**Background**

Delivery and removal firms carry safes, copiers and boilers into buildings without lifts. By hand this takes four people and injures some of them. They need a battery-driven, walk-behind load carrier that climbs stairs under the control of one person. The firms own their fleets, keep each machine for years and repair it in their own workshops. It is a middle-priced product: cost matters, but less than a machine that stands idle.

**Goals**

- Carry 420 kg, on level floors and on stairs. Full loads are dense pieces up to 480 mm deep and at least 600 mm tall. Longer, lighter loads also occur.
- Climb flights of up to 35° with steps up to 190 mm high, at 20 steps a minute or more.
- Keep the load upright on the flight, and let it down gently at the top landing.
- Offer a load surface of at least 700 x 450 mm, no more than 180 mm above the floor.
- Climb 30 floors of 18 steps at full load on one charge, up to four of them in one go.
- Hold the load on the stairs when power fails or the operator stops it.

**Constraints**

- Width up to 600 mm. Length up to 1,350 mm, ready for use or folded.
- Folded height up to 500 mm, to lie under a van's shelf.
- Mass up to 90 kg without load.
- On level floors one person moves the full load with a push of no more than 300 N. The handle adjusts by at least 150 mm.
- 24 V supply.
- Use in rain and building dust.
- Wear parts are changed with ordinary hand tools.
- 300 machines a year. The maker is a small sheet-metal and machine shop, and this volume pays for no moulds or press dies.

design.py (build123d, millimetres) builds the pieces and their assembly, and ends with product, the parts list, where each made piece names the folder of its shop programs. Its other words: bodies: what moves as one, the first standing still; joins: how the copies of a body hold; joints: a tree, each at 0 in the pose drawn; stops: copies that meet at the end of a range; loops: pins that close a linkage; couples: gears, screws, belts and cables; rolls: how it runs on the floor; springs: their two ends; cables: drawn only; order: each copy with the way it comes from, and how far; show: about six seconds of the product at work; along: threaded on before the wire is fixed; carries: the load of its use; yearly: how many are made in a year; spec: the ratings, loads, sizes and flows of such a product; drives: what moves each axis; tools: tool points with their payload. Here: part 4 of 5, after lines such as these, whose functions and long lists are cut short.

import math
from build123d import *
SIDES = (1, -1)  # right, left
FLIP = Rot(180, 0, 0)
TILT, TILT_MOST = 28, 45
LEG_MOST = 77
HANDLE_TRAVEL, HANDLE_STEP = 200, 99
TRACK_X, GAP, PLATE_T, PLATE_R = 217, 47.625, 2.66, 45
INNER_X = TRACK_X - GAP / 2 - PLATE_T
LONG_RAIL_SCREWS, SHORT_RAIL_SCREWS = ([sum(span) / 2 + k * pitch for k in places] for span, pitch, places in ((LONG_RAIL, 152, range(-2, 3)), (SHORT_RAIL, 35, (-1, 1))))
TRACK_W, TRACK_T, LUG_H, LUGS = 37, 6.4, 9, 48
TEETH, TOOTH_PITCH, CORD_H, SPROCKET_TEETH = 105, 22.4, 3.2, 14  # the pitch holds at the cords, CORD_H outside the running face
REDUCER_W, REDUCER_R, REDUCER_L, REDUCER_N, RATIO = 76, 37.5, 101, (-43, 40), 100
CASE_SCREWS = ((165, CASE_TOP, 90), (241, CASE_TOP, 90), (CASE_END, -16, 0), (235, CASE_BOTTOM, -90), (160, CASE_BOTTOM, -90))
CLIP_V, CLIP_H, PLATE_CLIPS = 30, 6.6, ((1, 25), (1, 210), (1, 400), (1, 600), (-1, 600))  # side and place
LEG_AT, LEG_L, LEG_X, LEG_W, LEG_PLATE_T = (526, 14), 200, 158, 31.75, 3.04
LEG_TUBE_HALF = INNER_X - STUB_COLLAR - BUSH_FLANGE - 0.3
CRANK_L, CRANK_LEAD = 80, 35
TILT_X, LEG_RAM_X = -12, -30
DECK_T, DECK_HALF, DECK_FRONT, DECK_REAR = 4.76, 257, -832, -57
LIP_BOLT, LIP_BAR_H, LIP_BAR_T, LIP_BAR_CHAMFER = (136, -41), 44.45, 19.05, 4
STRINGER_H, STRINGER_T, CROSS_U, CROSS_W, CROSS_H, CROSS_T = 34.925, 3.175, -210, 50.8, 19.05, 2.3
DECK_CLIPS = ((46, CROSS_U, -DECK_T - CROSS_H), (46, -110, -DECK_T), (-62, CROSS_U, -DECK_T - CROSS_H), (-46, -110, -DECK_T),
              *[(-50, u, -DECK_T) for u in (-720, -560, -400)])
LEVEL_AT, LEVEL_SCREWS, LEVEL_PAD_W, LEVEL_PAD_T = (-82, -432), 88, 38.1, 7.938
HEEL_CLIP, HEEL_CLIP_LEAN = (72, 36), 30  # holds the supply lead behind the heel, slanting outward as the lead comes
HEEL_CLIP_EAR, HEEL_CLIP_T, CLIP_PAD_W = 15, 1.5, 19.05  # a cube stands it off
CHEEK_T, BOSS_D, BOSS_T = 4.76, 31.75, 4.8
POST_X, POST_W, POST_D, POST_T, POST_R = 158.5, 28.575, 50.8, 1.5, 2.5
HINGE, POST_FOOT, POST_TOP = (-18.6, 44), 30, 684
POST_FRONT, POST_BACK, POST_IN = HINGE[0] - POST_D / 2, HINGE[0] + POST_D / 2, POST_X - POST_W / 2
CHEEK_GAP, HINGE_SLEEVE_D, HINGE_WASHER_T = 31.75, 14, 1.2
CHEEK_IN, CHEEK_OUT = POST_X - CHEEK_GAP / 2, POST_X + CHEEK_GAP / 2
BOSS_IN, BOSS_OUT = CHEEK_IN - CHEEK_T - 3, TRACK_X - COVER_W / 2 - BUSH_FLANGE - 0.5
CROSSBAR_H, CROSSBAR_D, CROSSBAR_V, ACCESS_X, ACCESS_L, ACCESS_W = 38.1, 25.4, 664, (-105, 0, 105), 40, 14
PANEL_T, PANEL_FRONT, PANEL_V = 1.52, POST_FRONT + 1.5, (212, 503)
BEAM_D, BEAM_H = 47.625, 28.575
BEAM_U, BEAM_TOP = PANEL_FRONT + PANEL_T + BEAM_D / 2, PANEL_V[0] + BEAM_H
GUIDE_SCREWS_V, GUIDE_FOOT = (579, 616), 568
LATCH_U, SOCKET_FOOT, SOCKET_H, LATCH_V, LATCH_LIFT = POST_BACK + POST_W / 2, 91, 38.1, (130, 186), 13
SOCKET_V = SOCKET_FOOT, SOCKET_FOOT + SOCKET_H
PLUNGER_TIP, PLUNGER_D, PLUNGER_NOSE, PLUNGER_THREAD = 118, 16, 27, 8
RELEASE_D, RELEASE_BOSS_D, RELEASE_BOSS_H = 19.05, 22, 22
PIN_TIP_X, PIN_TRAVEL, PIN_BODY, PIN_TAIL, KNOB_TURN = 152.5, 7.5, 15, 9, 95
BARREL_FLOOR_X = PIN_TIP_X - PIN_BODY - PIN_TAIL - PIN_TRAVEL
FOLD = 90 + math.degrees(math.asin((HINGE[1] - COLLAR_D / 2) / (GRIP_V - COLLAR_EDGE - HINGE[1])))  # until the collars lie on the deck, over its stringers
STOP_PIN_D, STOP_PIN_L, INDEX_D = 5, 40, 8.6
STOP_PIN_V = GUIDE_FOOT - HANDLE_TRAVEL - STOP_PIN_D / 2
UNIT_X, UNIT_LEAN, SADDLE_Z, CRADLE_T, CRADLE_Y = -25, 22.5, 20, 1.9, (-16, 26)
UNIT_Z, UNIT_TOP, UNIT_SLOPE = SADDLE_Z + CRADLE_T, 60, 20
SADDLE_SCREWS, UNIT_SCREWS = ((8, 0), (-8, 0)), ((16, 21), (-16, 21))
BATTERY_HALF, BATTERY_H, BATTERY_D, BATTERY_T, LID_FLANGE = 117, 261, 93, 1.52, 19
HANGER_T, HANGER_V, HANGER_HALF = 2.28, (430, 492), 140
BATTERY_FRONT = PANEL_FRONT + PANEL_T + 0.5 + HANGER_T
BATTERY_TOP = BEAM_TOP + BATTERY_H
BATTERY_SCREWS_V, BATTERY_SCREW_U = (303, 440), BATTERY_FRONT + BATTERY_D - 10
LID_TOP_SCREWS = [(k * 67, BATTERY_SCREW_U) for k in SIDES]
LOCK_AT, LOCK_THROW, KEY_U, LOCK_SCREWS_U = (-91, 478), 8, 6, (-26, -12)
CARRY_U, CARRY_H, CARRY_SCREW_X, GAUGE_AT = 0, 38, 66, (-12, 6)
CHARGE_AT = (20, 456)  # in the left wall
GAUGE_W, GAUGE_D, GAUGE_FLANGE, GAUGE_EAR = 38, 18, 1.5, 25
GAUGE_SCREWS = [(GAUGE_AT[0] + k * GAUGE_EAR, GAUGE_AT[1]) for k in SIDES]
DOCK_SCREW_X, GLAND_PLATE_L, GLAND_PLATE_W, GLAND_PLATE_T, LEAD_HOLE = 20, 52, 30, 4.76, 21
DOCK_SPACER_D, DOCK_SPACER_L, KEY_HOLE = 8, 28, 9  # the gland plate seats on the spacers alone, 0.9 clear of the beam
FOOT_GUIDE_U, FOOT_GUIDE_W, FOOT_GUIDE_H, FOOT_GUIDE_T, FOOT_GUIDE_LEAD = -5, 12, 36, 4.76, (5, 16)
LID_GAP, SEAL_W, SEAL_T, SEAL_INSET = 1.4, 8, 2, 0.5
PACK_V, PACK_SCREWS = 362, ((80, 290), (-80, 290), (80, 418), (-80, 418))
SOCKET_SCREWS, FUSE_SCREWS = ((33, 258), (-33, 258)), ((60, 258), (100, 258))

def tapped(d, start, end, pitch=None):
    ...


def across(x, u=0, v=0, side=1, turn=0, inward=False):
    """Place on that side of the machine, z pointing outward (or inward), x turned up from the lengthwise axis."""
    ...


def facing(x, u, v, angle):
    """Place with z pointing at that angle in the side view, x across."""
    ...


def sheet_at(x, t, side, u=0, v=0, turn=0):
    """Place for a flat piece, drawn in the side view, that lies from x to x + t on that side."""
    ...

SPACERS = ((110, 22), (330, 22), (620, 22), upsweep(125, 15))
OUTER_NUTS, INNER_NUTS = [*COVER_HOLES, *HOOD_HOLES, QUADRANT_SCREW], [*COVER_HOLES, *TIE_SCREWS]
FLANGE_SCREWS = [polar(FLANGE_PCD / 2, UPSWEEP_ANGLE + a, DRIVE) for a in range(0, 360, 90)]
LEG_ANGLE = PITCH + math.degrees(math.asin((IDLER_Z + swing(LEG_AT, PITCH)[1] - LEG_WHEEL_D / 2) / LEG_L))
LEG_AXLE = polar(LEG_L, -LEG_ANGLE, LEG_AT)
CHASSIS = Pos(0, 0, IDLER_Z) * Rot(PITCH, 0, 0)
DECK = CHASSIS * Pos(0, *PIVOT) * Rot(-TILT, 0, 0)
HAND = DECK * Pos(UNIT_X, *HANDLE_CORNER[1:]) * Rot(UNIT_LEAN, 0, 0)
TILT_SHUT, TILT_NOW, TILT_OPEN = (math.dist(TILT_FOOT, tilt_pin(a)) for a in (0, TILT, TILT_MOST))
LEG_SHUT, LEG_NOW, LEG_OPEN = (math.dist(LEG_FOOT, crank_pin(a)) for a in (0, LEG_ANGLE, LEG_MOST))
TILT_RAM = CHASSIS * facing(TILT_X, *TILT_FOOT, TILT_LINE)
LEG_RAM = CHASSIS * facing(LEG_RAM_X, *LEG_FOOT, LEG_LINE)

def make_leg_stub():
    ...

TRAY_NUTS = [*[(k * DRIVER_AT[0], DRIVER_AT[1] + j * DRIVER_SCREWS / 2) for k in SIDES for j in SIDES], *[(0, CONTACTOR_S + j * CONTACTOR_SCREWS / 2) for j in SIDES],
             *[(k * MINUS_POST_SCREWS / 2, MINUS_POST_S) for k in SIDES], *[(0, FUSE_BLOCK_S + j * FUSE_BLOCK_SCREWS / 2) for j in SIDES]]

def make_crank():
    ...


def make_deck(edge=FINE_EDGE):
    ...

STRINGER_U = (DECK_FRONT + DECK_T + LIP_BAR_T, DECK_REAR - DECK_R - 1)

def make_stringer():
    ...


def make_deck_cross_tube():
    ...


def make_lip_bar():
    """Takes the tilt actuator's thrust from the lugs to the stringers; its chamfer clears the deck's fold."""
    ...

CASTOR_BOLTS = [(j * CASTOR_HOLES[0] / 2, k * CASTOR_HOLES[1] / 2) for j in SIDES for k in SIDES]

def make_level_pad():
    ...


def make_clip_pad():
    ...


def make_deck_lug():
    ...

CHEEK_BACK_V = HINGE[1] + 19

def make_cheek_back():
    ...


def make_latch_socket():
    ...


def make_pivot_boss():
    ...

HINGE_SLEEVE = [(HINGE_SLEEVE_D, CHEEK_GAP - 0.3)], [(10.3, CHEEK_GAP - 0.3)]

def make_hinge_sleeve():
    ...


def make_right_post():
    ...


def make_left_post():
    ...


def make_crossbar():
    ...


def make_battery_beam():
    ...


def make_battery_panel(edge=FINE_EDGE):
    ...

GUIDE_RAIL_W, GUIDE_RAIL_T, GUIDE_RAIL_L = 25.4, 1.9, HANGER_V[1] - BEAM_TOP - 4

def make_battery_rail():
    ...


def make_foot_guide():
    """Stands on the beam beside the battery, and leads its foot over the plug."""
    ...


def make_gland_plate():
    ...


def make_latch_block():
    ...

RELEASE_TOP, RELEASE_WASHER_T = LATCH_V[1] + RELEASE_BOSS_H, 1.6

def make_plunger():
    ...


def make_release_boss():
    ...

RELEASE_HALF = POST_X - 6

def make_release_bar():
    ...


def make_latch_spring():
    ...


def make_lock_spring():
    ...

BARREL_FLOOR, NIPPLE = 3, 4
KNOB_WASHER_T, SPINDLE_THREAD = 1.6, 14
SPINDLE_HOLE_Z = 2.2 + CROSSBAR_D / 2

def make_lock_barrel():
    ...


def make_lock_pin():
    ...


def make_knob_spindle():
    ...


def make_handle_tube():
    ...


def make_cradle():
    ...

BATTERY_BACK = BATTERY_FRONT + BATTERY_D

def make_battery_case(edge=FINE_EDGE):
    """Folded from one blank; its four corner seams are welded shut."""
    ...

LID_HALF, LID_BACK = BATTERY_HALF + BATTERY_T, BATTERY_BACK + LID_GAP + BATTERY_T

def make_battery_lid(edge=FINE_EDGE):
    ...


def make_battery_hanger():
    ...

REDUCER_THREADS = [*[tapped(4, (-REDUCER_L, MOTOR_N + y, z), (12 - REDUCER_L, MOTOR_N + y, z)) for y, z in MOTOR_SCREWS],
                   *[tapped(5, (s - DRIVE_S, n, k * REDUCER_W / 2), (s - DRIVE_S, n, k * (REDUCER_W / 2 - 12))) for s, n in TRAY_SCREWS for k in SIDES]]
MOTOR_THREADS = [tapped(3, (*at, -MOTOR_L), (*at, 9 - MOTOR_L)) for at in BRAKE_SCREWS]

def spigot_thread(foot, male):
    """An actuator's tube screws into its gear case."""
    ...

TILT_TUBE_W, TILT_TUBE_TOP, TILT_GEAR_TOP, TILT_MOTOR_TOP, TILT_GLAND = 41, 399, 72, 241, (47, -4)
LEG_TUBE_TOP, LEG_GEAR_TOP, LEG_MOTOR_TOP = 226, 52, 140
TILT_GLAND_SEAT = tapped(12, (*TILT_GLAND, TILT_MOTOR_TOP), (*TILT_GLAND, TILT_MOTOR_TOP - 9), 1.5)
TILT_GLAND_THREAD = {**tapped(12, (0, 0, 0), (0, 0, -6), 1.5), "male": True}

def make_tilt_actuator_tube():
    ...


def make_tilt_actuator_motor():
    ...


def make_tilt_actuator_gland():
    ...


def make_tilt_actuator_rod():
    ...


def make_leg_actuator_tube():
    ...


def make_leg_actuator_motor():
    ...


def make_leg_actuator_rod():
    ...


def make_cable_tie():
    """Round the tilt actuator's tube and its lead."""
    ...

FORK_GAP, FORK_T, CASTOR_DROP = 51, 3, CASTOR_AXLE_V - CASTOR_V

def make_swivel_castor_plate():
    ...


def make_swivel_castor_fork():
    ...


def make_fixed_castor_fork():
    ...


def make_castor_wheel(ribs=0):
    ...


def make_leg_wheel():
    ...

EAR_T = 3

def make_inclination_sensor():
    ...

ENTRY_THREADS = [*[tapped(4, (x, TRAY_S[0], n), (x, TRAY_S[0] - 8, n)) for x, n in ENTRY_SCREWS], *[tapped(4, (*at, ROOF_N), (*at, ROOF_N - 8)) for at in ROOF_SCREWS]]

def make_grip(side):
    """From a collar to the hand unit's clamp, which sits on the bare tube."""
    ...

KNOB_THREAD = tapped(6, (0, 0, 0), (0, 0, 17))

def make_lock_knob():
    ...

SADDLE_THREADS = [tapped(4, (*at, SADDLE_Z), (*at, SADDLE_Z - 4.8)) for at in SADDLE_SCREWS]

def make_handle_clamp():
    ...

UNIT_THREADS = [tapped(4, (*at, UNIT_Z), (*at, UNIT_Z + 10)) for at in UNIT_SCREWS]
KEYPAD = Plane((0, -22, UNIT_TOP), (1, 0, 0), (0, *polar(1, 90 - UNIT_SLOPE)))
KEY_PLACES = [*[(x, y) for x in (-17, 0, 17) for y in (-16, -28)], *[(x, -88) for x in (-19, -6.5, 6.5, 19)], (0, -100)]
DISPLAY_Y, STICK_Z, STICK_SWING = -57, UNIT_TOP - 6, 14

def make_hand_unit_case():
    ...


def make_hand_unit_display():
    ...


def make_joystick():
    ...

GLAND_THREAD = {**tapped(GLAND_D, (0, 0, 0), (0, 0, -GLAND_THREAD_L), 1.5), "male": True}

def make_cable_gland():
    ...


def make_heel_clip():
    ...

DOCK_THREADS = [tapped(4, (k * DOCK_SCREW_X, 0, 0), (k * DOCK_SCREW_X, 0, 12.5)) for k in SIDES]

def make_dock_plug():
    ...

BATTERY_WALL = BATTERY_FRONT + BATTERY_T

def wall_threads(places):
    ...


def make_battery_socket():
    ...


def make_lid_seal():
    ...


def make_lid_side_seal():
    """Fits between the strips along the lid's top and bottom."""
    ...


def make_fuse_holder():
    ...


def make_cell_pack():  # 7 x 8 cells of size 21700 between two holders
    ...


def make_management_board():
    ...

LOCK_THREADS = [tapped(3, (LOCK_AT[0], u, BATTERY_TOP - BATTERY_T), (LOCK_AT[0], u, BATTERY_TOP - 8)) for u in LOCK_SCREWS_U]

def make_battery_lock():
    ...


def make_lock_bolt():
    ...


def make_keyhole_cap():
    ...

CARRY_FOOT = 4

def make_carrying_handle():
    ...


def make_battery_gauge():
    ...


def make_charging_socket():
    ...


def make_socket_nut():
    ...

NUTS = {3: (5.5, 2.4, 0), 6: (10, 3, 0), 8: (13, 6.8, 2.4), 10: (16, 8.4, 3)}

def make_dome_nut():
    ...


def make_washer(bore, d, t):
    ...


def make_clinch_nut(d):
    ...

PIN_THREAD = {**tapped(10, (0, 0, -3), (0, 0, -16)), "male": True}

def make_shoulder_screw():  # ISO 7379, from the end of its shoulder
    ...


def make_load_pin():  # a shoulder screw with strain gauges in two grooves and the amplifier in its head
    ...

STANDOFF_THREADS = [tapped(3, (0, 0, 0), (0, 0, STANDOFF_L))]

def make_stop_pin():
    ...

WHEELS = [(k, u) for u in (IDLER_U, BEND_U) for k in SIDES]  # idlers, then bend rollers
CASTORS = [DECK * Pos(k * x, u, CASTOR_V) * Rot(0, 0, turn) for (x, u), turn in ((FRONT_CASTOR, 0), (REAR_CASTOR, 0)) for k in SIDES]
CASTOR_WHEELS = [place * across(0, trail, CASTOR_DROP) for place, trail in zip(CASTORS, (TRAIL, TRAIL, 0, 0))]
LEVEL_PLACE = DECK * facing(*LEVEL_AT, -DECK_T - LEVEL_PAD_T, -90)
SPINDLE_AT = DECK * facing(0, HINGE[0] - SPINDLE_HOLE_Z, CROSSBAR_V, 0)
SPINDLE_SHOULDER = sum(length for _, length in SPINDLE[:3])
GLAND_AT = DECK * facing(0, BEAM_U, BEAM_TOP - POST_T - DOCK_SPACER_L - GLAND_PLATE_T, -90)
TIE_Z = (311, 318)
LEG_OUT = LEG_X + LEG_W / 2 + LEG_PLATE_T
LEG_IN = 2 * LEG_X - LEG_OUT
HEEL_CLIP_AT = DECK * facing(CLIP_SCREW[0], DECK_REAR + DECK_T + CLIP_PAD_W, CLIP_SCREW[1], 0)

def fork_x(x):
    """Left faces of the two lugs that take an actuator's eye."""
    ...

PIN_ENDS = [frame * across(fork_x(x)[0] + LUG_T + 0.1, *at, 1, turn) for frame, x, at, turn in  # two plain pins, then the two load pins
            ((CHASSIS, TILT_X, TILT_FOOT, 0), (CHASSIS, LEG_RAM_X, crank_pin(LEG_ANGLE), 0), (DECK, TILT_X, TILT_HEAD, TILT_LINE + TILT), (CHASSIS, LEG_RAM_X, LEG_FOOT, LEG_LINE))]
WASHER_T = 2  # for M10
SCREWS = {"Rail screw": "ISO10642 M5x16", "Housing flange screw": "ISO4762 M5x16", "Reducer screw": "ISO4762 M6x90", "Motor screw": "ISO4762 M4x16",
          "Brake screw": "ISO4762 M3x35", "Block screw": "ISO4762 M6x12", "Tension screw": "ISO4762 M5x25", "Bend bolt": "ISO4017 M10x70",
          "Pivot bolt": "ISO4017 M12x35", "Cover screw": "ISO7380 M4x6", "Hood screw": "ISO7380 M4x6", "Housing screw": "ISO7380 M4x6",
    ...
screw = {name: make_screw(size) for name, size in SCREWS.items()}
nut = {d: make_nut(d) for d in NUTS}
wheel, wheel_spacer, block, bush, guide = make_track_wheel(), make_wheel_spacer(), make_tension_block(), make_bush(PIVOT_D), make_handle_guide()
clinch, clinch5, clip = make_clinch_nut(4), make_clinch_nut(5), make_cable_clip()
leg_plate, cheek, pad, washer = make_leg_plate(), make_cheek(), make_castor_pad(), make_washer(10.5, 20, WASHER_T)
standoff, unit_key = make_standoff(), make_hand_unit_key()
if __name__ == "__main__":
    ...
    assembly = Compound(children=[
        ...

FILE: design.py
        *[CHASSIS * across(x, *LEG_AT, 1, -LEG_ANGLE - CRANK_LEAD) * make_crank() for x in fork_x(LEG_RAM_X)],  # Crank
        *[CHASSIS * across(LEG_TUBE_HALF, *LEG_AT, k) * bush for k in SIDES],  # Leg bush
        *[CHASSIS * across(INNER_X, *LEG_AT, k, inward=True) * make_leg_stub() for k in SIDES],  # Leg stub
        *[CHASSIS * across(INNER_X + PLATE_T, *LEG_AT, k) * washer for k in SIDES],  # Stub washer
        *[CHASSIS * across(INNER_X + PLATE_T + WASHER_T, *LEG_AT, k) * screw["Stub bolt"] for k in SIDES],  # Stub bolt
        *[CHASSIS * across(LEG_X, *LEG_AXLE, k) * make_leg_wheel() for k in SIDES],  # Leg wheel
        *[CHASSIS * across(LEG_OUT, *LEG_AXLE, k) * screw["Leg axle"] for k in SIDES],  # Leg axle
        *[CHASSIS * across(LEG_IN, *LEG_AXLE, k, inward=True) * nut[8] for k in SIDES],  # Leg axle nut
        LEG_RAM * make_leg_actuator_motor(),  # Leg actuator motor-1
        LEG_RAM * make_leg_actuator_tube(),  # Leg actuator tube-1
        LEG_RAM * Pos(0, 0, LEG_NOW - LEG_SHUT) * make_leg_actuator_rod(),  # Leg actuator rod-1
        TILT_RAM * make_tilt_actuator_motor(),  # Tilt actuator motor-1
        TILT_RAM * make_tilt_actuator_tube(),  # Tilt actuator tube-1
        TILT_RAM * Pos(*TILT_GLAND, TILT_MOTOR_TOP) * make_tilt_actuator_gland(),  # Tilt actuator gland-1
        TILT_RAM * Pos(0, 0, TILT_NOW - TILT_SHUT) * make_tilt_actuator_rod(),  # Tilt actuator rod-1
        *[TILT_RAM * Pos(0, 0, z) * make_cable_tie() for z in TIE_Z],  # Cable tie
        *[end * FLIP * make_shoulder_screw() for end in PIN_ENDS[:2]],  # Actuator pin
        *[end * FLIP * make_load_pin() for end in PIN_ENDS[2:]],  # Load pin
        *[end * nut[10] for end in PIN_ENDS],  # Actuator nut

        DECK * make_deck(),  # Deck-1
        *[DECK * facing(k * POST_X, STRINGER_U[0], -DECK_T - STRINGER_H / 2, 0) * make_stringer() for k in SIDES],  # Stringer
        DECK * across(-CHEEK_IN, CROSS_U, -DECK_T - CROSS_H / 2) * make_deck_cross_tube(),  # Deck cross tube-1
        DECK * facing(0, DECK_FRONT + DECK_T + LIP_BAR_T, -DECK_T - LIP_BAR_H / 2, 180) * make_lip_bar(),  # Lip bar-1
        *[DECK * facing(k * LIP_BOLT[0], DECK_FRONT, LIP_BOLT[1], 180) * make_washer(8.4, 16, 1.6) for k in SIDES],  # Lip washer
        *[DECK * facing(k * LIP_BOLT[0], DECK_FRONT - 1.6, LIP_BOLT[1], 180) * screw["Lip bolt"] for k in SIDES],  # Lip bolt
        *[DECK * across(x) * make_deck_lug() for x in fork_x(TILT_X)],  # Deck lug
        *[place * pad for place in CASTORS],  # Castor pad
        DECK * Pos(*LEVEL_AT, -DECK_T - LEVEL_PAD_T) * make_level_pad(),  # Level pad-1
        HEEL_CLIP_AT * FLIP * make_clip_pad(),  # Clip pad-1
        HEEL_CLIP_AT * Rot(0, 0, -HEEL_CLIP_LEAN) * make_heel_clip(),  # Heel clip-1
        HEEL_CLIP_AT * Pos(0, 0, HEEL_CLIP_T) * screw["Clip screw"],  # Clip screw-1
        *[DECK * sheet_at(x, CHEEK_T, k) * cheek for k in SIDES for x in (CHEEK_OUT, CHEEK_IN - CHEEK_T)],  # Cheek
        *[DECK * facing(k * POST_X, POST_BACK, (CHEEK_BACK_V + SOCKET_V[0]) / 2, 0) * make_cheek_back() for k in SIDES],  # Cheek back
        *[DECK * Pos(k * POST_X, LATCH_U, SOCKET_V[0]) * make_latch_socket() for k in SIDES],  # Latch socket
        *[DECK * across(BOSS_IN, side=k) * make_pivot_boss() for k in SIDES],  # Pivot boss
        *[DECK * across(x, side=k, inward=x == BOSS_IN) * bush for k in SIDES for x in (BOSS_OUT, BOSS_IN)],  # Pivot bush
        *[place * make_swivel_castor_plate() for place in CASTORS[:2]],  # Swivel castor plate
        *[place * make_swivel_castor_fork() for place in CASTORS[:2]],  # Swivel castor fork
        *[place * make_castor_wheel() for place in CASTOR_WHEELS[:2]],  # Swivel castor wheel
        *[place * make_fixed_castor_fork() for place in CASTORS[2:]],  # Fixed castor fork
        *[place * make_castor_wheel(ribs=8) for place in CASTOR_WHEELS[2:]],  # Fixed castor wheel
        *[place * Pos(*at, -FORK_T) * FLIP * screw["Castor bolt"] for place in CASTORS for at in CASTOR_BOLTS],  # Castor bolt
        LEVEL_PLACE * make_inclination_sensor(),  # Inclination sensor-1
        *[LEVEL_PLACE * Pos(0, j * LEVEL_SCREWS / 2, EAR_T) * screw["Level screw"] for j in SIDES],  # Level screw
        *[DECK * across(POST_X + j * (CHEEK_GAP / 2 + CHEEK_T), *HINGE, k, inward=j < 0) * washer for k in SIDES for j in SIDES],  # Cheek washer
        *[DECK * across(CHEEK_OUT + CHEEK_T + WASHER_T, *HINGE, k) * screw["Hinge bolt"] for k in SIDES],  # Hinge bolt
        *[DECK * across(CHEEK_IN - CHEEK_T - WASHER_T, *HINGE, k, inward=True) * nut[10] for k in SIDES],  # Hinge nut
        *[DECK * across(POST_X - HINGE_SLEEVE[0][0][1] / 2, *HINGE, k) * make_hinge_sleeve() for k in SIDES],  # Hinge sleeve
        *[DECK * across(x, *HINGE, k, inward=x == CHEEK_OUT) * make_washer(HINGE_SLEEVE_D + 0.3, 24, HINGE_WASHER_T) for k in SIDES for x in (CHEEK_OUT, CHEEK_IN)],  # Hinge washer
        *[DECK * Pos(*at) * FLIP * clip for at in DECK_CLIPS],  # Deck clip

        DECK * Pos(POST_X, HINGE[0]) * make_right_post(),  # Right post-1
        DECK * Pos(-POST_X, HINGE[0]) * make_left_post(),  # Left post-1
        DECK * across(-POST_IN, HINGE[0], CROSSBAR_V) * make_crossbar(),  # Crossbar-1
        DECK * across(-POST_IN, BEAM_U, BEAM_TOP - BEAM_H / 2) * make_battery_beam(),  # Battery beam-1
        DECK * facing(0, PANEL_FRONT + PANEL_T, 0, 180) * make_battery_panel(),  # Battery panel-1
        *[DECK * Pos(k * POST_IN, BATTERY_FRONT + 0.4, BEAM_TOP) * Rot(0, 0, 45 + 45 * k) * make_battery_rail() for k in SIDES],  # Battery rail
        *[DECK * Pos(k * (BATTERY_HALF + 0.5), FOOT_GUIDE_U + k * FOOT_GUIDE_T / 2, BEAM_TOP) * Rot(0, 0, 90 - 90 * k) * Rot(90, 0, 0) * make_foot_guide() for k in SIDES],  # Foot guide
        *[DECK * Pos(k * POST_X, LATCH_U, LATCH_V[0]) * make_latch_block() for k in SIDES],  # Latch block
        *[DECK * across(BARREL_FLOOR_X - BARREL_FLOOR, HINGE[0], CROSSBAR_V, k) * make_lock_barrel() for k in SIDES],  # Lock barrel
        GLAND_AT * FLIP * make_gland_plate(),  # Gland plate-1
        GLAND_AT * make_cable_gland(),  # Cable gland-1
        DECK * Pos(0, BEAM_U, BEAM_TOP) * make_dock_plug(),  # Dock plug-1
        *[GLAND_AT * FLIP * Pos(k * DOCK_SCREW_X, 0, GLAND_PLATE_T) * make_washer(4.3, DOCK_SPACER_D, DOCK_SPACER_L) for k in SIDES],  # Dock spacer
        *[GLAND_AT * Pos(k * DOCK_SCREW_X, 0) * screw["Dock screw"] for k in SIDES],  # Dock screw
        *[DECK * Pos(k * POST_X, LATCH_U, PLUNGER_TIP) * make_plunger() for k in SIDES],  # Plunger
        *[DECK * Pos(k * POST_X, LATCH_U, PLUNGER_TIP + PLUNGER_NOSE) * make_latch_spring() for k in SIDES],  # Latch spring
        *[DECK * Pos(k * POST_X, LATCH_U, LATCH_V[1]) * make_release_boss() for k in SIDES],  # Release boss
        DECK * across(-RELEASE_HALF, LATCH_U, LATCH_V[1] + RELEASE_BOSS_H / 2) * make_release_bar(),  # Release bar-1
        *[DECK * Pos(k * POST_X, LATCH_U, RELEASE_TOP) * make_washer(8.4, 16, RELEASE_WASHER_T) for k in SIDES],  # Release washer
        *[DECK * Pos(k * POST_X, LATCH_U, RELEASE_TOP + RELEASE_WASHER_T) * make_dome_nut() for k in SIDES],  # Dome nut
        *[DECK * across(BARREL_FLOOR_X, HINGE[0], CROSSBAR_V, k) * make_lock_spring() for k in SIDES],  # Lock spring
        *[DECK * across(BARREL_FLOOR_X + PIN_TRAVEL, HINGE[0], CROSSBAR_V, k) * make_lock_pin() for k in SIDES],  # Lock pin
        SPINDLE_AT * make_knob_spindle(),  # Knob spindle-1
        SPINDLE_AT * Pos(0, 0, SPINDLE_SHOULDER - KNOB_WASHER_T) * make_washer(6.4, 12, KNOB_WASHER_T),  # Knob washer-1
        SPINDLE_AT * Pos(0, 0, SPINDLE_SHOULDER) * nut[6],  # Knob nut-1
        SPINDLE_AT * Pos(0, 0, SPINDLE_SHOULDER + NUTS[6][1]) * make_lock_knob(),  # Lock knob-1
        *[DECK * Pos(k * POST_X, HINGE[0], POST_TOP) * guide for k in SIDES],  # Handle guide
        *[DECK * facing(k * POST_X, POST_FRONT, v, 180) * screw["Guide screw"] for k in SIDES for v in GUIDE_SCREWS_V],  # Guide screw
        DECK * make_handle_tube(),  # Handle tube-1
        DECK * make_grip(1),  # Right grip-1
        DECK * make_grip(-1),  # Left grip-1
        *[DECK * facing(k * POST_X, HINGE[0] - STOP_PIN_L / 2, STOP_PIN_V, 0) * make_stop_pin() for k in SIDES],  # Stop pin
        HAND * make_handle_clamp(),  # Handle clamp-1
        HAND * make_cradle(),  # Cradle-1
        *[HAND * Pos(*at, UNIT_Z) * screw["Saddle screw"] for at in SADDLE_SCREWS],  # Saddle screw
        *[HAND * facing(*at, SADDLE_Z, -90) * screw["Cradle screw"] for at in UNIT_SCREWS],  # Cradle screw
        HAND * make_hand_unit_case(),  # Hand unit-1
        HAND * KEYPAD.location * Pos(0, DISPLAY_Y, -1) * make_hand_unit_display(),  # Display-1
        *[HAND * KEYPAD.location * Pos(*at) * unit_key for at in KEY_PLACES],  # Hand unit key
        HAND * Pos(0, 0, STICK_Z) * make_joystick(),  # Joystick-1

        DECK * make_battery_case(),  # Battery case-1
        DECK * facing(0, BATTERY_FRONT, 0, 180) * make_battery_hanger(),  # Battery hanger-1
        DECK * make_battery_lid(),  # Battery lid-1
        *[DECK * facing(0, BATTERY_BACK + LID_GAP, v, 180) * make_lid_seal() for v in (BATTERY_TOP - SEAL_W / 2 - SEAL_INSET, BEAM_TOP + SEAL_W / 2)],  # Lid seal
        *[DECK * facing(k * (BATTERY_HALF - SEAL_W / 2 - SEAL_INSET), BATTERY_BACK + LID_GAP, BEAM_TOP + (BATTERY_H - SEAL_INSET) / 2, 180) * make_lid_side_seal() for k in SIDES],  # Lid side seal
        DECK * Pos(0, CARRY_U, BATTERY_TOP) * make_carrying_handle(),  # Carrying handle-1
        *[DECK * across(BATTERY_HALF - BATTERY_T, BATTERY_SCREW_U, v, k, inward=True) * clinch for k in SIDES for v in BATTERY_SCREWS_V],  # Lid nut
        *[DECK * Pos(*at, BATTERY_TOP - BATTERY_T) * FLIP * clinch for at in LID_TOP_SCREWS],  # Lid top nut
        *[DECK * Pos(k * CARRY_SCREW_X, CARRY_U, BATTERY_TOP - BATTERY_T) * FLIP * clinch for k in SIDES],  # Carrying nut
        *[DECK * across(LID_HALF, BATTERY_SCREW_U, v, k) * screw["Battery screw"] for k in SIDES for v in BATTERY_SCREWS_V],  # Battery screw
        *[DECK * Pos(*at, BATTERY_TOP + BATTERY_T) * screw["Lid top screw"] for at in LID_TOP_SCREWS],  # Lid top screw
        *[DECK * Pos(k * CARRY_SCREW_X, CARRY_U, BATTERY_TOP + CARRY_FOOT) * screw["Carrying screw"] for k in SIDES],  # Carrying screw
        DECK * make_cell_pack(),  # Cell pack-1
        DECK * make_management_board(),  # Management board-1
        DECK * make_battery_socket(),  # Battery socket-1
        DECK * make_fuse_holder(),  # Fuse holder-1
        *[DECK * facing(x, BATTERY_FRONT, v, 180) * screw["Pack screw"] for x, v in (*PACK_SCREWS, *SOCKET_SCREWS, *FUSE_SCREWS)],  # Pack screw
        DECK * make_battery_lock(),  # Battery lock-1
        DECK * make_lock_bolt(),  # Lock bolt-1
        DECK * Pos(LOCK_AT[0], KEY_U, BATTERY_TOP) * make_keyhole_cap(),  # Keyhole cap-1
        *[DECK * Pos(LOCK_AT[0], u, BATTERY_TOP) * screw["Lock screw"] for u in LOCK_SCREWS_U],  # Lock screw
        DECK * Pos(*GAUGE_AT, BATTERY_TOP) * make_battery_gauge(),  # Battery gauge-1
        *[DECK * Pos(*at, BATTERY_TOP - BATTERY_T) * FLIP * make_clinch_nut(3) for at in GAUGE_SCREWS],  # Gauge nut
        *[DECK * Pos(*at, BATTERY_TOP + GAUGE_FLANGE) * screw["Gauge screw"] for at in GAUGE_SCREWS],  # Gauge screw
        DECK * across(BATTERY_HALF, *CHARGE_AT, -1) * make_charging_socket(),  # Charging socket-1
        DECK * across(BATTERY_HALF - BATTERY_T, *CHARGE_AT, -1, inward=True) * make_socket_nut(),  # Socket nut-1
    ])


# ---- Product

def copies(name, first, last=None):
    return [f"{name}-{i}" for i in (range(first, last + 1) if last else range(1, first + 1))]


def one(*names):
    return [f"{name}-1" for name in names]


def both(*names):
    return [f"{name}-{i}" for name in names for i in (1, 2)]


def nth(i, *names, each=1):
    """The i-th set of each of these pieces."""
    return [copy for name in names for copy in copies(name, (i - 1) * each + 1, i * each)]


def joined(how, host, guests):
    return [[guest, host, how] for guest in guests]


def point(frame, *at):
    return [round(v, 3) for v in (frame * Pos(*at)).position]


def way(frame, *to):
    return [round(v, 6) for v in (frame * Pos(*to)).position - frame.position]


def put(pieces, frame, to, travel, **more):
    return {"put": pieces, "from": way(frame, *to), "travel": travel, **more}


def slid(pieces, frame, *moves, **more):
    return {"put": pieces, "path": [way(frame, *move) for move in moves], **more}


def joint(name, kind, on, moves, frame, at, axis=(1, 0, 0), **more):
    return {"name": name, "type": kind, "on": on, "moves": moves, "at": point(frame, *at), "axis": way(frame, *axis), **more}


def cable(d, finish, *runs):
    """Runs of (body, frame, points)."""
    return {"d": d, "finish": finish, "through": [[body, point(frame, *at)] for body, frame, points in runs for at in points]}


def made(name, material, finish, **more):
    return {name: {"folder": name.lower().replace(" ", "_").replace("-", "_"), "material": material, "finish": finish, **more}}


def unit(bought, finish, material, grams, **more):
    return {"bought": bought, "finish": finish, "material": material, "grams": grams, **more}


STEEL, STRONG_STEEL, FREE_STEEL, C45 = "mild steel S235", "structural steel S355", "free-cutting steel 11SMnPb30", "steel C45"
SHEET_ALU, BAR_ALU = "aluminium 5052-H32", "aluminium 6061-T6"
RED, GREY, BLACK, ZINC = "#c8282c paint", "#bfc2c6 paint", "black paint", "zinc steel"

MADE = {
    (STEEL, RED): ["Plate spacer", "Housing tab", "Block boss", "Reducer boss", "Track cover", "Hood roof", "Outer hood side", "Inner hood side", "Sensor bracket",
                   "Right post", "Left post", "Crossbar", "Battery beam", "Battery panel", "Battery rail", "Foot guide", "Gland plate", "Latch block", "Lock barrel", "Release boss", "Release bar"],
    (STRONG_STEEL, RED): ["Inner plate", "Outer plate", "Long carrier", "Short carrier", "Front tube", "Rear tube", "Tilt lug", "Rear lug", "Stub fork", "Leg tube", "Leg plate", "Leg web", "Crank"],
    ("stainless steel 304", "stainless steel"): ["Bearing ring", "Hold-down sleeve"],
    (STRONG_STEEL, BLACK): ["Handle tube"],
    (FREE_STEEL, ZINC): ["Idler axle", "Bend sleeve", "Sprocket spacer", "Wheel spacer", "Bearing spacer", "Hinge sleeve", "Lock pin"],
    (C45, ZINC): ["Leg stub", "Plunger"],
    ("alloy steel 42CrMo4", ZINC): ["Pivot pin", "Knob spindle"],  # bar bought quenched and tempered
    ("alloy steel 42CrMo4", "bright steel"): ["Drive shaft"],
    (SHEET_ALU, GREY): ["Housing lid", "Housing floor", "Deck", "Cradle"],
    (SHEET_ALU, "aluminium"): ["Tray", "Splash cover"],
    (SHEET_ALU, BLACK): ["Battery case", "Battery lid", "Battery hanger"],
    (BAR_ALU, GREY): ["Tie ear", "Lip bar", "Deck lug", "Castor pad", "Level pad", "Clip pad", "Cheek", "Cheek back", "Latch socket", "Pivot boss", "Stringer", "Deck cross tube", "Tie bar"],
    (BAR_ALU, "aluminium"): ["Bearing housing", "Tension block"],
    (BAR_ALU, "black anodised aluminium"): ["Track wheel", "Hold-down roller"],
    ("aluminium 7075-T6", "aluminium"): ["Sprocket"],
    ("HDPE", "white plastic"): ["Long rail", "Short rail"],
    ("acetal (POM)", "black plastic"): ["Handle guide"],
    ("spring steel", "spring steel"): ["Latch spring", "Lock spring"],
    ("FR4", "green plastic"): ["Control board"],
}
pieces = {}
for (material, finish), names in MADE.items():
    for name in names:
        pieces |= made(name, material, finish)
pieces["Knob spindle"]["threads"] = [{"male": True, "d": 6, "pitch": 1, "from": [0, 0, SPINDLE_SHOULDER], "to": [0, 0, SPINDLE_SHOULDER + SPINDLE_THREAD]}]
BLACK_SCREWS = ("Block screw", "Tension screw", "Bend bolt", "Pivot bolt", "Bracket pivot screw", "Hinge bolt")
pieces |= {name: {"bought": size, "finish": "blackened steel" if name in BLACK_SCREWS else ZINC} for name, size in SCREWS.items()}
pieces |= {name: {"bought": size} for name, size in {
    "Bend nut": "ISO7040 M10", "Actuator nut": "ISO7040 M10", "Hinge nut": "ISO7040 M10", "Leg axle nut": "ISO7040 M8",
    "Sensor nut": "ISO4032 M3", "Knob nut": "ISO4035 M6", "Knob washer": "ISO7089 M6", "Dome nut": "DIN1587 M8", "Pivot washer": "ISO7089 M12",
    **dict.fromkeys(("Bend washer", "Stub washer", "Cheek washer"), "ISO7089 M10"), **dict.fromkeys(("Lip washer", "Release washer"), "ISO7089 M8"),
    **dict.fromkeys(("Bracket nut", "Gauge nut"), "CLINCH M3"), **dict.fromkeys(("Bracket pivot nut", "Housing flange nut", "Rail nut"), "CLINCH M5"),
    **dict.fromkeys(("Outer plate nut", "Inner plate nut", "Tray nut", "Lid nut", "Lid top nut", "Carrying nut"), "CLINCH M4"),
    **{f"{name} bearing {ring} ring": f"BEARING {size}" for name, size in (("Drive", 6004), ("End", 6902), ("Wheel", 6002)) for ring in ("inner", "outer")}}.items()}

REDUCER = f"worm and spur gearbox reducer {RATIO}:1 (25 x 4), 110 N m, self-locking at rest, 20 mm hollow shaft, lip seals, with thermistor"
MOTOR = "brushless motor 24 V 600 W 3000 rpm, 60 mm flange, Hall sensors"
BRAKE = "motor brake 1 N m, spring-applied, coil 24 V 9 W, for an 8 mm flatted shaft"
TILT_KN, TILT_SPEED, LEG_KN, LEG_SPEED, STALL = 13, 5, 12, 8, 1.25  # rated thrust, mm/s under it, and the board's current limit over it
TILT_ACTUATOR = f"linear actuator 24 V 12 A, {TILT_KN} kN at {TILT_SPEED} mm/s, 250 stroke, self-locking screw, adjustable limit switches"
LEG_ACTUATOR = f"linear actuator 24 V 10 A, {LEG_KN} kN at {LEG_SPEED} mm/s, 100 stroke, ball screw with holding brake, adjustable limit switches"
SWIVEL, FIXED = "swivel castor 95 x 44, grey rubber tread, 200 kg", "fixed castor 95 x 44, black polyamide wheel on ball bearings, 350 kg"
HAND_UNIT = "joystick hand unit 24 V with display, keys and stop key"
LOCK = "battery key switch 24 V 2 A with sliding lock bolt, three positions: open, locked and off, locked and on"
BUSH = unit("flanged composite bush 20 x 23 x 16.5, flange 30", "steel", STEEL, 14)
GRIP = "foam grip tube 22 x 30, cut to length"
CLIP = unit("self-adhesive cable clip 16 x 16, for leads to 8 mm", "black plastic", "PA6", 1)
pieces |= {
    "Track": unit(f"endless rubber track {TRACK_W} wide, {LUGS} lugs, {TEETH} inner teeth of {TOOTH_PITCH} pitch, aramid cords, inner side faced with nylon fabric", "black rubber", "rubber", 1200),
    "Reducer case": unit(REDUCER, "aluminium", "aluminium A380", 1850, threads=REDUCER_THREADS),
    "Reducer output": unit(REDUCER, "steel", C45, 1150),
    "Reducer worm": unit(REDUCER, "steel", "case-hardening steel 16MnCr5", 140),
    "Motor stator": unit(MOTOR, BLACK, "aluminium 6063-T6", 1150, threads=MOTOR_THREADS),
    "Motor rotor": unit(MOTOR, "steel", C45, 450),
    "Brake body": unit(BRAKE, BLACK, STEEL, 300),
    "Brake disc": unit(BRAKE, "dark grey plastic", STEEL, 30),
    "Reducer key": unit("parallel key DIN6885 A 6 x 6 x 50, steel C45", "bright steel", C45, 13.8),
    "Sprocket key": unit("parallel key DIN6885 A 6 x 6 x 28, steel C45", "bright steel", C45, 7.6),
    "Reducer circlip": unit("shaft circlip DIN 471 20 x 1.2, groove 19 x 1.3", "blackened spring steel", "spring steel", 1.3, flexible=True),
    "End circlip": unit("shaft circlip DIN 471 15 x 1, groove 14.3 x 1.1", "bright steel", "spring steel", 0.7, flexible=True),
    "Stop pin": unit("slotted spring pin ISO 8752 5 x 40, heavy duty", "blackened spring steel", "spring steel", 3.8),
    "Grommet": unit("rubber grommet for an 8 mm hole, 8 x 5, 2.5 mm panel", "black rubber", "rubber", 0.4),
    "Hinge washer": unit("nylon thrust washer 14.3 x 24 x 1.2", "black plastic", "PA6", 0.4),
    "Leg bush": BUSH, "Pivot bush": BUSH,
    "Hold-down bush": unit("flanged composite bush 25 x 28 x 16.5, flange 35", "steel", STEEL, 17),
    "Standoff": unit("hexagon standoff M3 x 16, female-female, 5.5 across flats, brass", "brass", "brass C360", 2.6, threads=STANDOFF_THREADS),
    "Motor driver": unit("brushless motor driver 24 V 32 A, peak limited to 48 A, Hall and thermistor inputs, potted", "aluminium", "aluminium 6063-T6", 300),
    "Contactor": unit("single-pole contactor 24 V 200 A, coil 5 W, with stud boots", "black plastic", "PA6-GF30", 220),
    "Minus post": unit("insulated terminal post M8, 200 A", "black plastic", "PA6-GF30", 25),
    "Fuse block": unit("fuse block 32 V with stud boots: three MIDI fuses (40, 40 and 30 A) on a common bar, and a 3 A blade fuse on studs of its own", "black plastic", "PA6-GF30", 85),
    "Tray spacer": unit("nylon spacer 5.3 x 10 x 8", "black plastic", "PA6", 0.5),
    "Front sensor": unit("ultrasonic distance sensor 5 V, flat", "black plastic", "ABS", 8),
    "Side sensor": unit("ultrasonic distance sensor 5 V", "black plastic", "ABS", 12),
    "Inclination sensor": unit("inclination sensor 5 V, potted", "#8d9094 plastic", "ABS", 110),
    # The nut clamps the inner rings and spacer of the wheel's bearings, which are drawn as one with it
    "Leg wheel": unit("wheel 68 x 26 of solid black cast polyamide, on two 638 bearings with spacer, 300 kg", "black plastic", "PA6", 140),
    "Tilt actuator motor": unit(TILT_ACTUATOR, "black plastic", "aluminium A380", 2300, threads=[spigot_thread(TILT_GEAR_TOP, False), TILT_GLAND_SEAT]),
    "Tilt actuator tube": unit(TILT_ACTUATOR, "#3a3c40 paint", "aluminium 6063-T6", 1100, threads=[spigot_thread(TILT_GEAR_TOP, True)]),
    "Tilt actuator gland": unit(TILT_ACTUATOR, "nickel", "brass C360", 20, threads=[TILT_GLAND_THREAD]),
    "Tilt actuator rod": unit(TILT_ACTUATOR, "stainless steel", "stainless steel 304", 700),
    "Leg actuator motor": unit(LEG_ACTUATOR, "black plastic", "aluminium A380", 1650, threads=[spigot_thread(LEG_GEAR_TOP, False)]),
    "Leg actuator tube": unit(LEG_ACTUATOR, BLACK, "aluminium 6063-T6", 600, threads=[spigot_thread(LEG_GEAR_TOP, True)]),
    "Leg actuator rod": unit(LEG_ACTUATOR, "stainless steel", "stainless steel 304", 350),
    "Cable tie": unit("cable tie 3.6 x 200, nylon", "white plastic", "PA6", 1),
    "Swivel castor plate": unit(SWIVEL, ZINC, STEEL, 200),
    "Swivel castor fork": unit(SWIVEL, ZINC, STEEL, 300),
    "Swivel castor wheel": unit(SWIVEL, "#55575b rubber", "PP", 230),
    "Fixed castor fork": unit(FIXED, BLACK, STEEL, 380),
    "Fixed castor wheel": unit(FIXED, "#26272b plastic", "PA6", 290),
    "Plate clip": CLIP, "Deck clip": CLIP, "Tie clip": CLIP,
    "Cable gland": unit("white nylon gland M20 x 1.5 with its seal, for leads of 7 to 13 mm", "white plastic", "PA6", 10, threads=[GLAND_THREAD]),
    "Heel clip": unit("lined P-clip 13 x 12.7 for M5, DIN 3016", ZINC, STEEL, 7),
    "Entry frame": unit("split cable entry frame 180 x 24 with ten sealing cord grips", "black plastic", "PA6-GF30", 60, threads=ENTRY_THREADS),
    "Side grommet": unit("slit rubber grommet for a 50 x 20 notch, four leads, 2 mm panel", "black rubber", "rubber", 6),
    **dict.fromkeys(("Lid seal", "Lid side seal"), unit("self-adhesive EPDM sponge tape 8 x 2, cut to length", "black rubber", "foam", 0.6)),
    "Actuator pin": unit("shoulder screw 12 x 40, M10, ISO 7379, 12.9", "blackened steel", "alloy steel 42CrMo4", 58, threads=[PIN_THREAD]),
    "Load pin": unit("load pin 12 x 40 with M10 end, force sensor 20 kN, 0.5%, 5 V, output 0.5 to 4.5 V, sealed, hardened and hard-chromed", "chrome", "alloy steel 42CrMo4", 75, threads=[PIN_THREAD]),
    "Dock plug": unit("battery blade plug 24 V 175 A, two poles, blind-mating", "black plastic", "PA6-GF30", 40, threads=DOCK_THREADS),
    "Dock spacer": unit("aluminium spacer 4.3 x 8 x 28", "aluminium", BAR_ALU, 2.7),
    "Lock knob": unit("star knob 43, M6 threaded bush", "#d02a26 plastic", "PA6", 20, threads=[KNOB_THREAD]),
    "Right grip": unit(GRIP, "#2a2a2c rubber", "foam", 47), "Left grip": unit(GRIP, "#2a2a2c rubber", "foam", 41),
    "Handle clamp": unit("bolted split clamp for 22 mm tube, with saddle", "#b89a4a paint", STEEL, 140, threads=SADDLE_THREADS),
    "Hand unit": unit(HAND_UNIT, "#2b2b2e plastic", "ABS", 330, threads=UNIT_THREADS),
    "Display": unit(HAND_UNIT, "#9aa39c plastic", "glass", 10),
    "Hand unit key": unit(HAND_UNIT, "#c9c9c9 plastic", "silicone", 0.2),
    "Joystick": unit(HAND_UNIT, "#2b2b2e plastic", "PA6", 35),
    "Cell pack": unit("lithium cell pack 24 V 40 Ah, 7S8P 21700, 160 A, with cell taps and thermistor", "blue plastic", "ABS", 4300, threads=wall_threads(PACK_SCREWS)),
    "Management board": unit("battery protection board 7S 150 A, with balancer, thermistor input, key switch input and soft start", "green plastic", "FR4", 130),
    "Battery socket": unit("battery blade socket 24 V 175 A, two poles, blind-mating", "black plastic", "PA6-GF30", 70, threads=wall_threads(SOCKET_SCREWS)),
    "Fuse holder": unit("fuse holder with an 80 A slow strip fuse and a 7.5 A blade fuse", "black plastic", "PA6-GF30", 40, threads=wall_threads(FUSE_SCREWS)),
    "Battery lock": unit(LOCK, ZINC, "zinc", 90, threads=LOCK_THREADS),
    "Lock bolt": unit(LOCK, "blackened steel", STEEL, 10),
    "Keyhole cap": unit("rubber dust cap 16", "black rubber", "rubber", 2),
    "Carrying handle": unit("bridge handle, holes at 132", "black plastic", "PA6-GF30", 45),
    "Battery gauge": unit("battery gauge 24 V, panel mount", "#3a3c40 plastic", "ABS", 12),
    "Charging socket": unit("charging socket 29.4 V 5 A, M16, with cap", "black plastic", "PA6", 12,
                            threads=[{"male": True, "d": 16, "pitch": 1, "from": [0, 0, 0], "to": [0, 0, -16]}]),
    "Socket nut": unit("panel nut M16 x 1", "nickel", "brass C360", 3, threads=[tapped(16, (0, 0, 0), (0, 0, 3), 1)]),
}

HANDS = (("right", 1, 1), ("left", 2, -1))  # name, copy, side
LEG_FRAME = [*one("Leg tube"), *copies("Leg plate", 4), *both("Leg web", "Crank")]
DECK_FRAME = [*one("Deck", "Deck cross tube", "Lip bar", "Level pad", "Clip pad"), *both("Stringer", "Deck lug", "Cheek back", "Latch socket", "Pivot boss"), *copies("Castor pad", 4), *copies("Cheek", 4)]
UPRIGHT_FRAME = [*one("Right post", "Left post", "Crossbar", "Battery beam", "Battery panel"), *both("Battery rail", "Foot guide", "Latch block", "Lock barrel")]
GRIPS, POSTS = one("Right grip", "Left grip"), one("Right post", "Left post")
bodies = {
    "chassis": [],
    **{f"{hand} sprocket": nth(i, "Drive shaft", "Sprocket", "Reducer key", "Sprocket key", "Drive bearing inner ring", "End bearing inner ring", "Sprocket spacer",
                               "End circlip", "Reducer circlip", "Reducer output") for hand, i, k in HANDS},
    **{f"{hand} rotor": nth(i, "Motor rotor", "Reducer worm", "Brake disc") for hand, i, k in HANDS},
    **{f"{hand} {name}": [*nth(i + j, "Track wheel"), *nth(i + j, "Wheel bearing outer ring", each=2)] for name, j in (("idler", 0), ("bend roller", 2)) for hand, i, k in HANDS},
    **{f"{hand} hold-down": [*nth(i, "Hold-down roller"), *nth(i, "Hold-down bush", each=2)] for hand, i, k in HANDS},
    "legs": [*LEG_FRAME, *both("Leg bush", "Leg axle", "Leg axle nut"), *nth(2, "Actuator pin", "Actuator nut")],
    **{f"{hand} leg wheel": nth(i, "Leg wheel") for hand, i, k in HANDS},
    "leg cylinder": one("Leg actuator motor", "Leg actuator tube"),
    "leg rod": one("Leg actuator rod"),
    "tilt cylinder": [*one("Tilt actuator motor", "Tilt actuator tube", "Tilt actuator gland"), *both("Cable tie")],
    "tilt rod": one("Tilt actuator rod"),
    "deck": [*DECK_FRAME, *copies("Pivot bush", 4), *copies("Hinge washer", 4), *copies("Cheek washer", 4), *copies("Castor bolt", 16), "Load pin-1", "Actuator nut-3", *copies("Deck clip", len(DECK_CLIPS)),
             *one("Inclination sensor", "Heel clip", "Clip screw"), *both("Lip washer", "Lip bolt", "Swivel castor plate", "Fixed castor fork", "Level screw", "Hinge bolt", "Hinge nut", "Hinge sleeve")],
    **{f"{hand} castor fork": nth(i, "Swivel castor fork") for hand, i, k in HANDS},
    **{f"{hand} front castor": nth(i, "Swivel castor wheel") for hand, i, k in HANDS},
    **{f"{hand} rear castor": nth(i, "Fixed castor wheel") for hand, i, k in HANDS},
    "upright": [*UPRIGHT_FRAME, *one("Gland plate", "Cable gland", "Dock plug"), *both("Dock spacer", "Dock screw", "Handle guide", "Latch spring", "Lock spring"), *copies("Guide screw", 4)],
    "release": [*both("Plunger", "Release boss", "Release washer", "Dome nut"), *one("Release bar")],
    "knob": one("Knob spindle", "Knob washer", "Knob nut", "Lock knob"),
    **{f"{hand} lock pin": nth(i, "Lock pin") for hand, i, k in HANDS},
    "handle": [*one("Handle tube", "Handle clamp", "Cradle", "Hand unit", "Display"), *GRIPS, *both("Stop pin", "Saddle screw", "Cradle screw"), *copies("Hand unit key", len(KEY_PLACES))],
    "joystick": one("Joystick"),
    "battery": [*one("Battery case", "Battery hanger", "Battery lid", "Carrying handle", "Cell pack", "Management board", "Battery socket", "Fuse holder", "Battery lock", "Keyhole cap",
                     "Battery gauge", "Charging socket", "Socket nut"), *copies("Lid nut", 4), *both("Lid top nut", "Lid top screw", "Carrying nut", "Carrying screw", "Lock screw", "Gauge nut", "Gauge screw", "Lid seal", "Lid side seal"),
                *copies("Battery screw", 4), *copies("Pack screw", 8)],
    "lock bolt": one("Lock bolt"),
}


def clinched(i):
    """The clinch nuts in the pieces of one track frame."""
    long, short = len(LONG_RAIL_SCREWS), len(SHORT_RAIL_SCREWS)
    return {"Outer plate": [*nth(i, "Outer plate nut", each=len(OUTER_NUTS)), *nth(i, "Bracket pivot nut")],
            "Inner plate": [*nth(i, "Inner plate nut", each=len(INNER_NUTS)), *nth(i, "Housing flange nut", each=len(FLANGE_SCREWS))],
            "Long carrier": nth(i, "Rail nut", each=long), "Short carrier": copies("Rail nut", 2 * long + (i - 1) * short + 1, 2 * long + i * short)}


# MIG on steel frames, TIG on aluminium and on the hoods.
# Bushes, clinch nuts, spring pins and the rubber cap are sold oversize and drawn at the size of their holes
joins = [
    *joined("weld", "Front tube-1", both("Inner plate", "Tilt lug")), *joined("weld", "Rear tube-1", both("Inner plate", "Rear lug")),
    *joined("weld", "Tie bar-1", both("Tie ear")), *joined("weld", "Leg tube-1", [*copies("Leg plate", 4), *both("Crank")]),
    *joined("weld", "Deck-1", [*one("Deck cross tube", "Lip bar", "Level pad", "Clip pad"), *both("Stringer", "Deck lug"), *copies("Castor pad", 4), *copies("Cheek", 4)]),
    *joined("weld", "Lip bar-1", both("Deck lug", "Stringer")), *joined("weld", "Release bar-1", both("Release boss")), *joined("weld", "Battery case-1", one("Battery hanger")),
    *joined("press", "Leg tube-1", both("Leg bush")), *joined("press", "Tray-1", copies("Tray nut", len(TRAY_NUTS))),
    *joined("press", "Battery case-1", [*copies("Lid nut", 4), *both("Lid top nut", "Carrying nut", "Gauge nut"), *one("Keyhole cap")]),
    *joined("glue", "Cell pack-1", one("Management board")), *joined("weld", "Battery beam-1", both("Foot guide")),
    *joined("snap", "Tray-1", both("Side grommet")), *joined("glue", "Battery lid-1", both("Lid seal", "Lid side seal")), *joined("glue", "Tie bar-1", one("Tie clip")),
    *[[f"Plate clip-{j}", f"Inner plate-{1 + (k < 0)}", "glue"] for j, (k, u) in enumerate(PLATE_CLIPS, 1)],
    *[[f"Deck clip-{j}", "Deck cross tube-1" if u == CROSS_U else "Deck-1", "glue"] for j, (x, u, v) in enumerate(DECK_CLIPS, 1)],
    *joined("press", "Handle tube-1", both("Stop pin")), *joined("glue", "Handle tube-1", GRIPS), *joined("clamp", "Handle tube-1", one("Handle clamp")),
    *joined("tie", "Tilt actuator tube-1", both("Cable tie")),
]
for hand, i, k in HANDS:
    for plate_name in ("Inner plate", "Outer plate"):
        joins += joined("weld", f"{plate_name}-{i}", [*nth(i, "Long carrier", "Short carrier"), *nth(i, "Plate spacer", each=len(SPACERS))])
    for cheek_name in nth(i, "Cheek", each=2):
        joins += joined("weld", cheek_name, nth(i, "Stringer", "Pivot boss", "Cheek back", "Latch socket"))
    joins += [*joined("weld", f"Inner plate-{i}", [*nth(i, "Housing tab", each=len(CASE_SCREWS)), *nth(2 * i, "Block boss"), *nth(i, "Reducer boss", each=4), *nth(i, "Stub fork")]),
              *joined("weld", f"Outer plate-{i}", nth(2 * i - 1, "Block boss")), *joined("press", f"Outer plate-{i}", nth(i, "Bearing ring")),
              *joined("press", f"Hold-down roller-{i}", nth(i, "Hold-down bush", each=2)),
              *[join for host, nuts in clinched(i).items() for join in joined("press", f"{host}-{i}", nuts)],
              *joined("weld", f"Hood roof-{i}", nth(i, "Outer hood side", "Inner hood side")), *joined("weld", f"Leg web-{i}", nth(i, "Leg plate", each=2)),
              *joined("weld", f"Stringer-{i}", one("Deck cross tube")), *joined("press", f"Sensor bracket-{i}", nth(i, "Bracket nut", each=2)),
              *joined("snap", f"Outer plate-{i}", nth(2 * i - 1, "Grommet")), *joined("snap", f"Inner plate-{i}", nth(2 * i, "Grommet")),
              *joined("weld", POSTS[i - 1], [*one("Crossbar", "Battery beam", "Battery panel"), *nth(i, "Battery rail", "Latch block", "Lock barrel")]),
              *joined("press", f"Pivot boss-{i}", nth(i, "Pivot bush", each=2)),
              *joined("press", f"Bearing housing-{i}", nth(i, "Drive bearing outer ring")), *joined("press", f"Bearing ring-{i}", nth(i, "End bearing outer ring")),
              *joined("press", f"Drive shaft-{i}", nth(i, "Drive bearing inner ring", "End bearing inner ring")), *joined("snap", f"Drive shaft-{i}", nth(i, "End circlip", "Reducer circlip"))]
for i in range(1, len(WHEELS) + 1):
    joins += joined("press", f"Track wheel-{i}", nth(i, "Wheel bearing outer ring", each=2))

UP = (0, 0, 1)
BATTERY_LIFT = BEAM_TOP + GUIDE_RAIL_L - HANGER_V[0]  # then the hanger is clear of the rails, and the battery comes away backward
BATTERY_GUIDED = BATTERY_LIFT - 6  # as far as the rails still guide it
joints = [
    joint("tilt", "hinge", "chassis", "deck", DECK, (0, 0, 0), (-1, 0, 0), range=[-TILT, TILT_MOST - TILT]),
    joint("tilt foot", "hinge", "chassis", "tilt cylinder", TILT_RAM, (0, 0, 0)),
    joint("tilt stroke", "slide", "tilt cylinder", "tilt rod", TILT_RAM, (0, 0, TILT_TUBE_TOP), UP, range=[TILT_SHUT - TILT_NOW, TILT_OPEN - TILT_NOW]),
    joint("legs", "hinge", "chassis", "legs", CHASSIS, (0, *LEG_AT), (-1, 0, 0), range=[-LEG_ANGLE, LEG_MOST - LEG_ANGLE]),
    joint("leg foot", "hinge", "chassis", "leg cylinder", LEG_RAM, (0, 0, 0)),
    joint("leg stroke", "slide", "leg cylinder", "leg rod", LEG_RAM, (0, 0, LEG_TUBE_TOP), UP, range=[LEG_SHUT - LEG_NOW, LEG_OPEN - LEG_NOW]),
    joint("fold", "hinge", "deck", "upright", DECK, (0, *HINGE), range=[0, FOLD], after={"release": LATCH_LIFT}, holds_by=["Plunger-1", "Latch socket-1"]),
    joint("release", "slide", "upright", "release", DECK, (0, LATCH_U, LATCH_V[1]), UP, range=[0, LATCH_LIFT]),
    joint("knob", "hinge", "upright", "knob", SPINDLE_AT, (0, 0, SPINDLE_HOLE_Z), (0, 0, -1), range=[0, KNOB_TURN]),  # clockwise, which tightens the knob on its nut
    # The handle slides freely between its three index holes, and is held only at them
    joint("handle", "slide", "upright", "handle", DECK, (0, HINGE[0], POST_TOP), UP, range=[0, HANDLE_TRAVEL], after={"knob": KNOB_TURN}, holds_by=["Lock pin-1", "Handle tube-1"]),
    # A spring inside the hand unit centres the stick when the hand lets go
    joint("joystick", "ball", "handle", "joystick", HAND, (0, 0, STICK_Z), UP, range=[-STICK_SWING, STICK_SWING], holds_by="hand"),
    joint("battery", "slide", "upright", "battery", DECK, (0, BEAM_U, BEAM_TOP), UP, range=[0, BATTERY_GUIDED], after={"lock bolt": LOCK_THROW}, holds_by="hand", lifts_off=True),
    joint("lock bolt", "slide", "battery", "lock bolt", DECK, (LOCK_AT[0], BATTERY_WALL, LOCK_AT[1]), (0, 1, 0), range=[0, LOCK_THROW], holds_by=["Lock bolt-1", "Battery lock-1"]),
]
couples = []
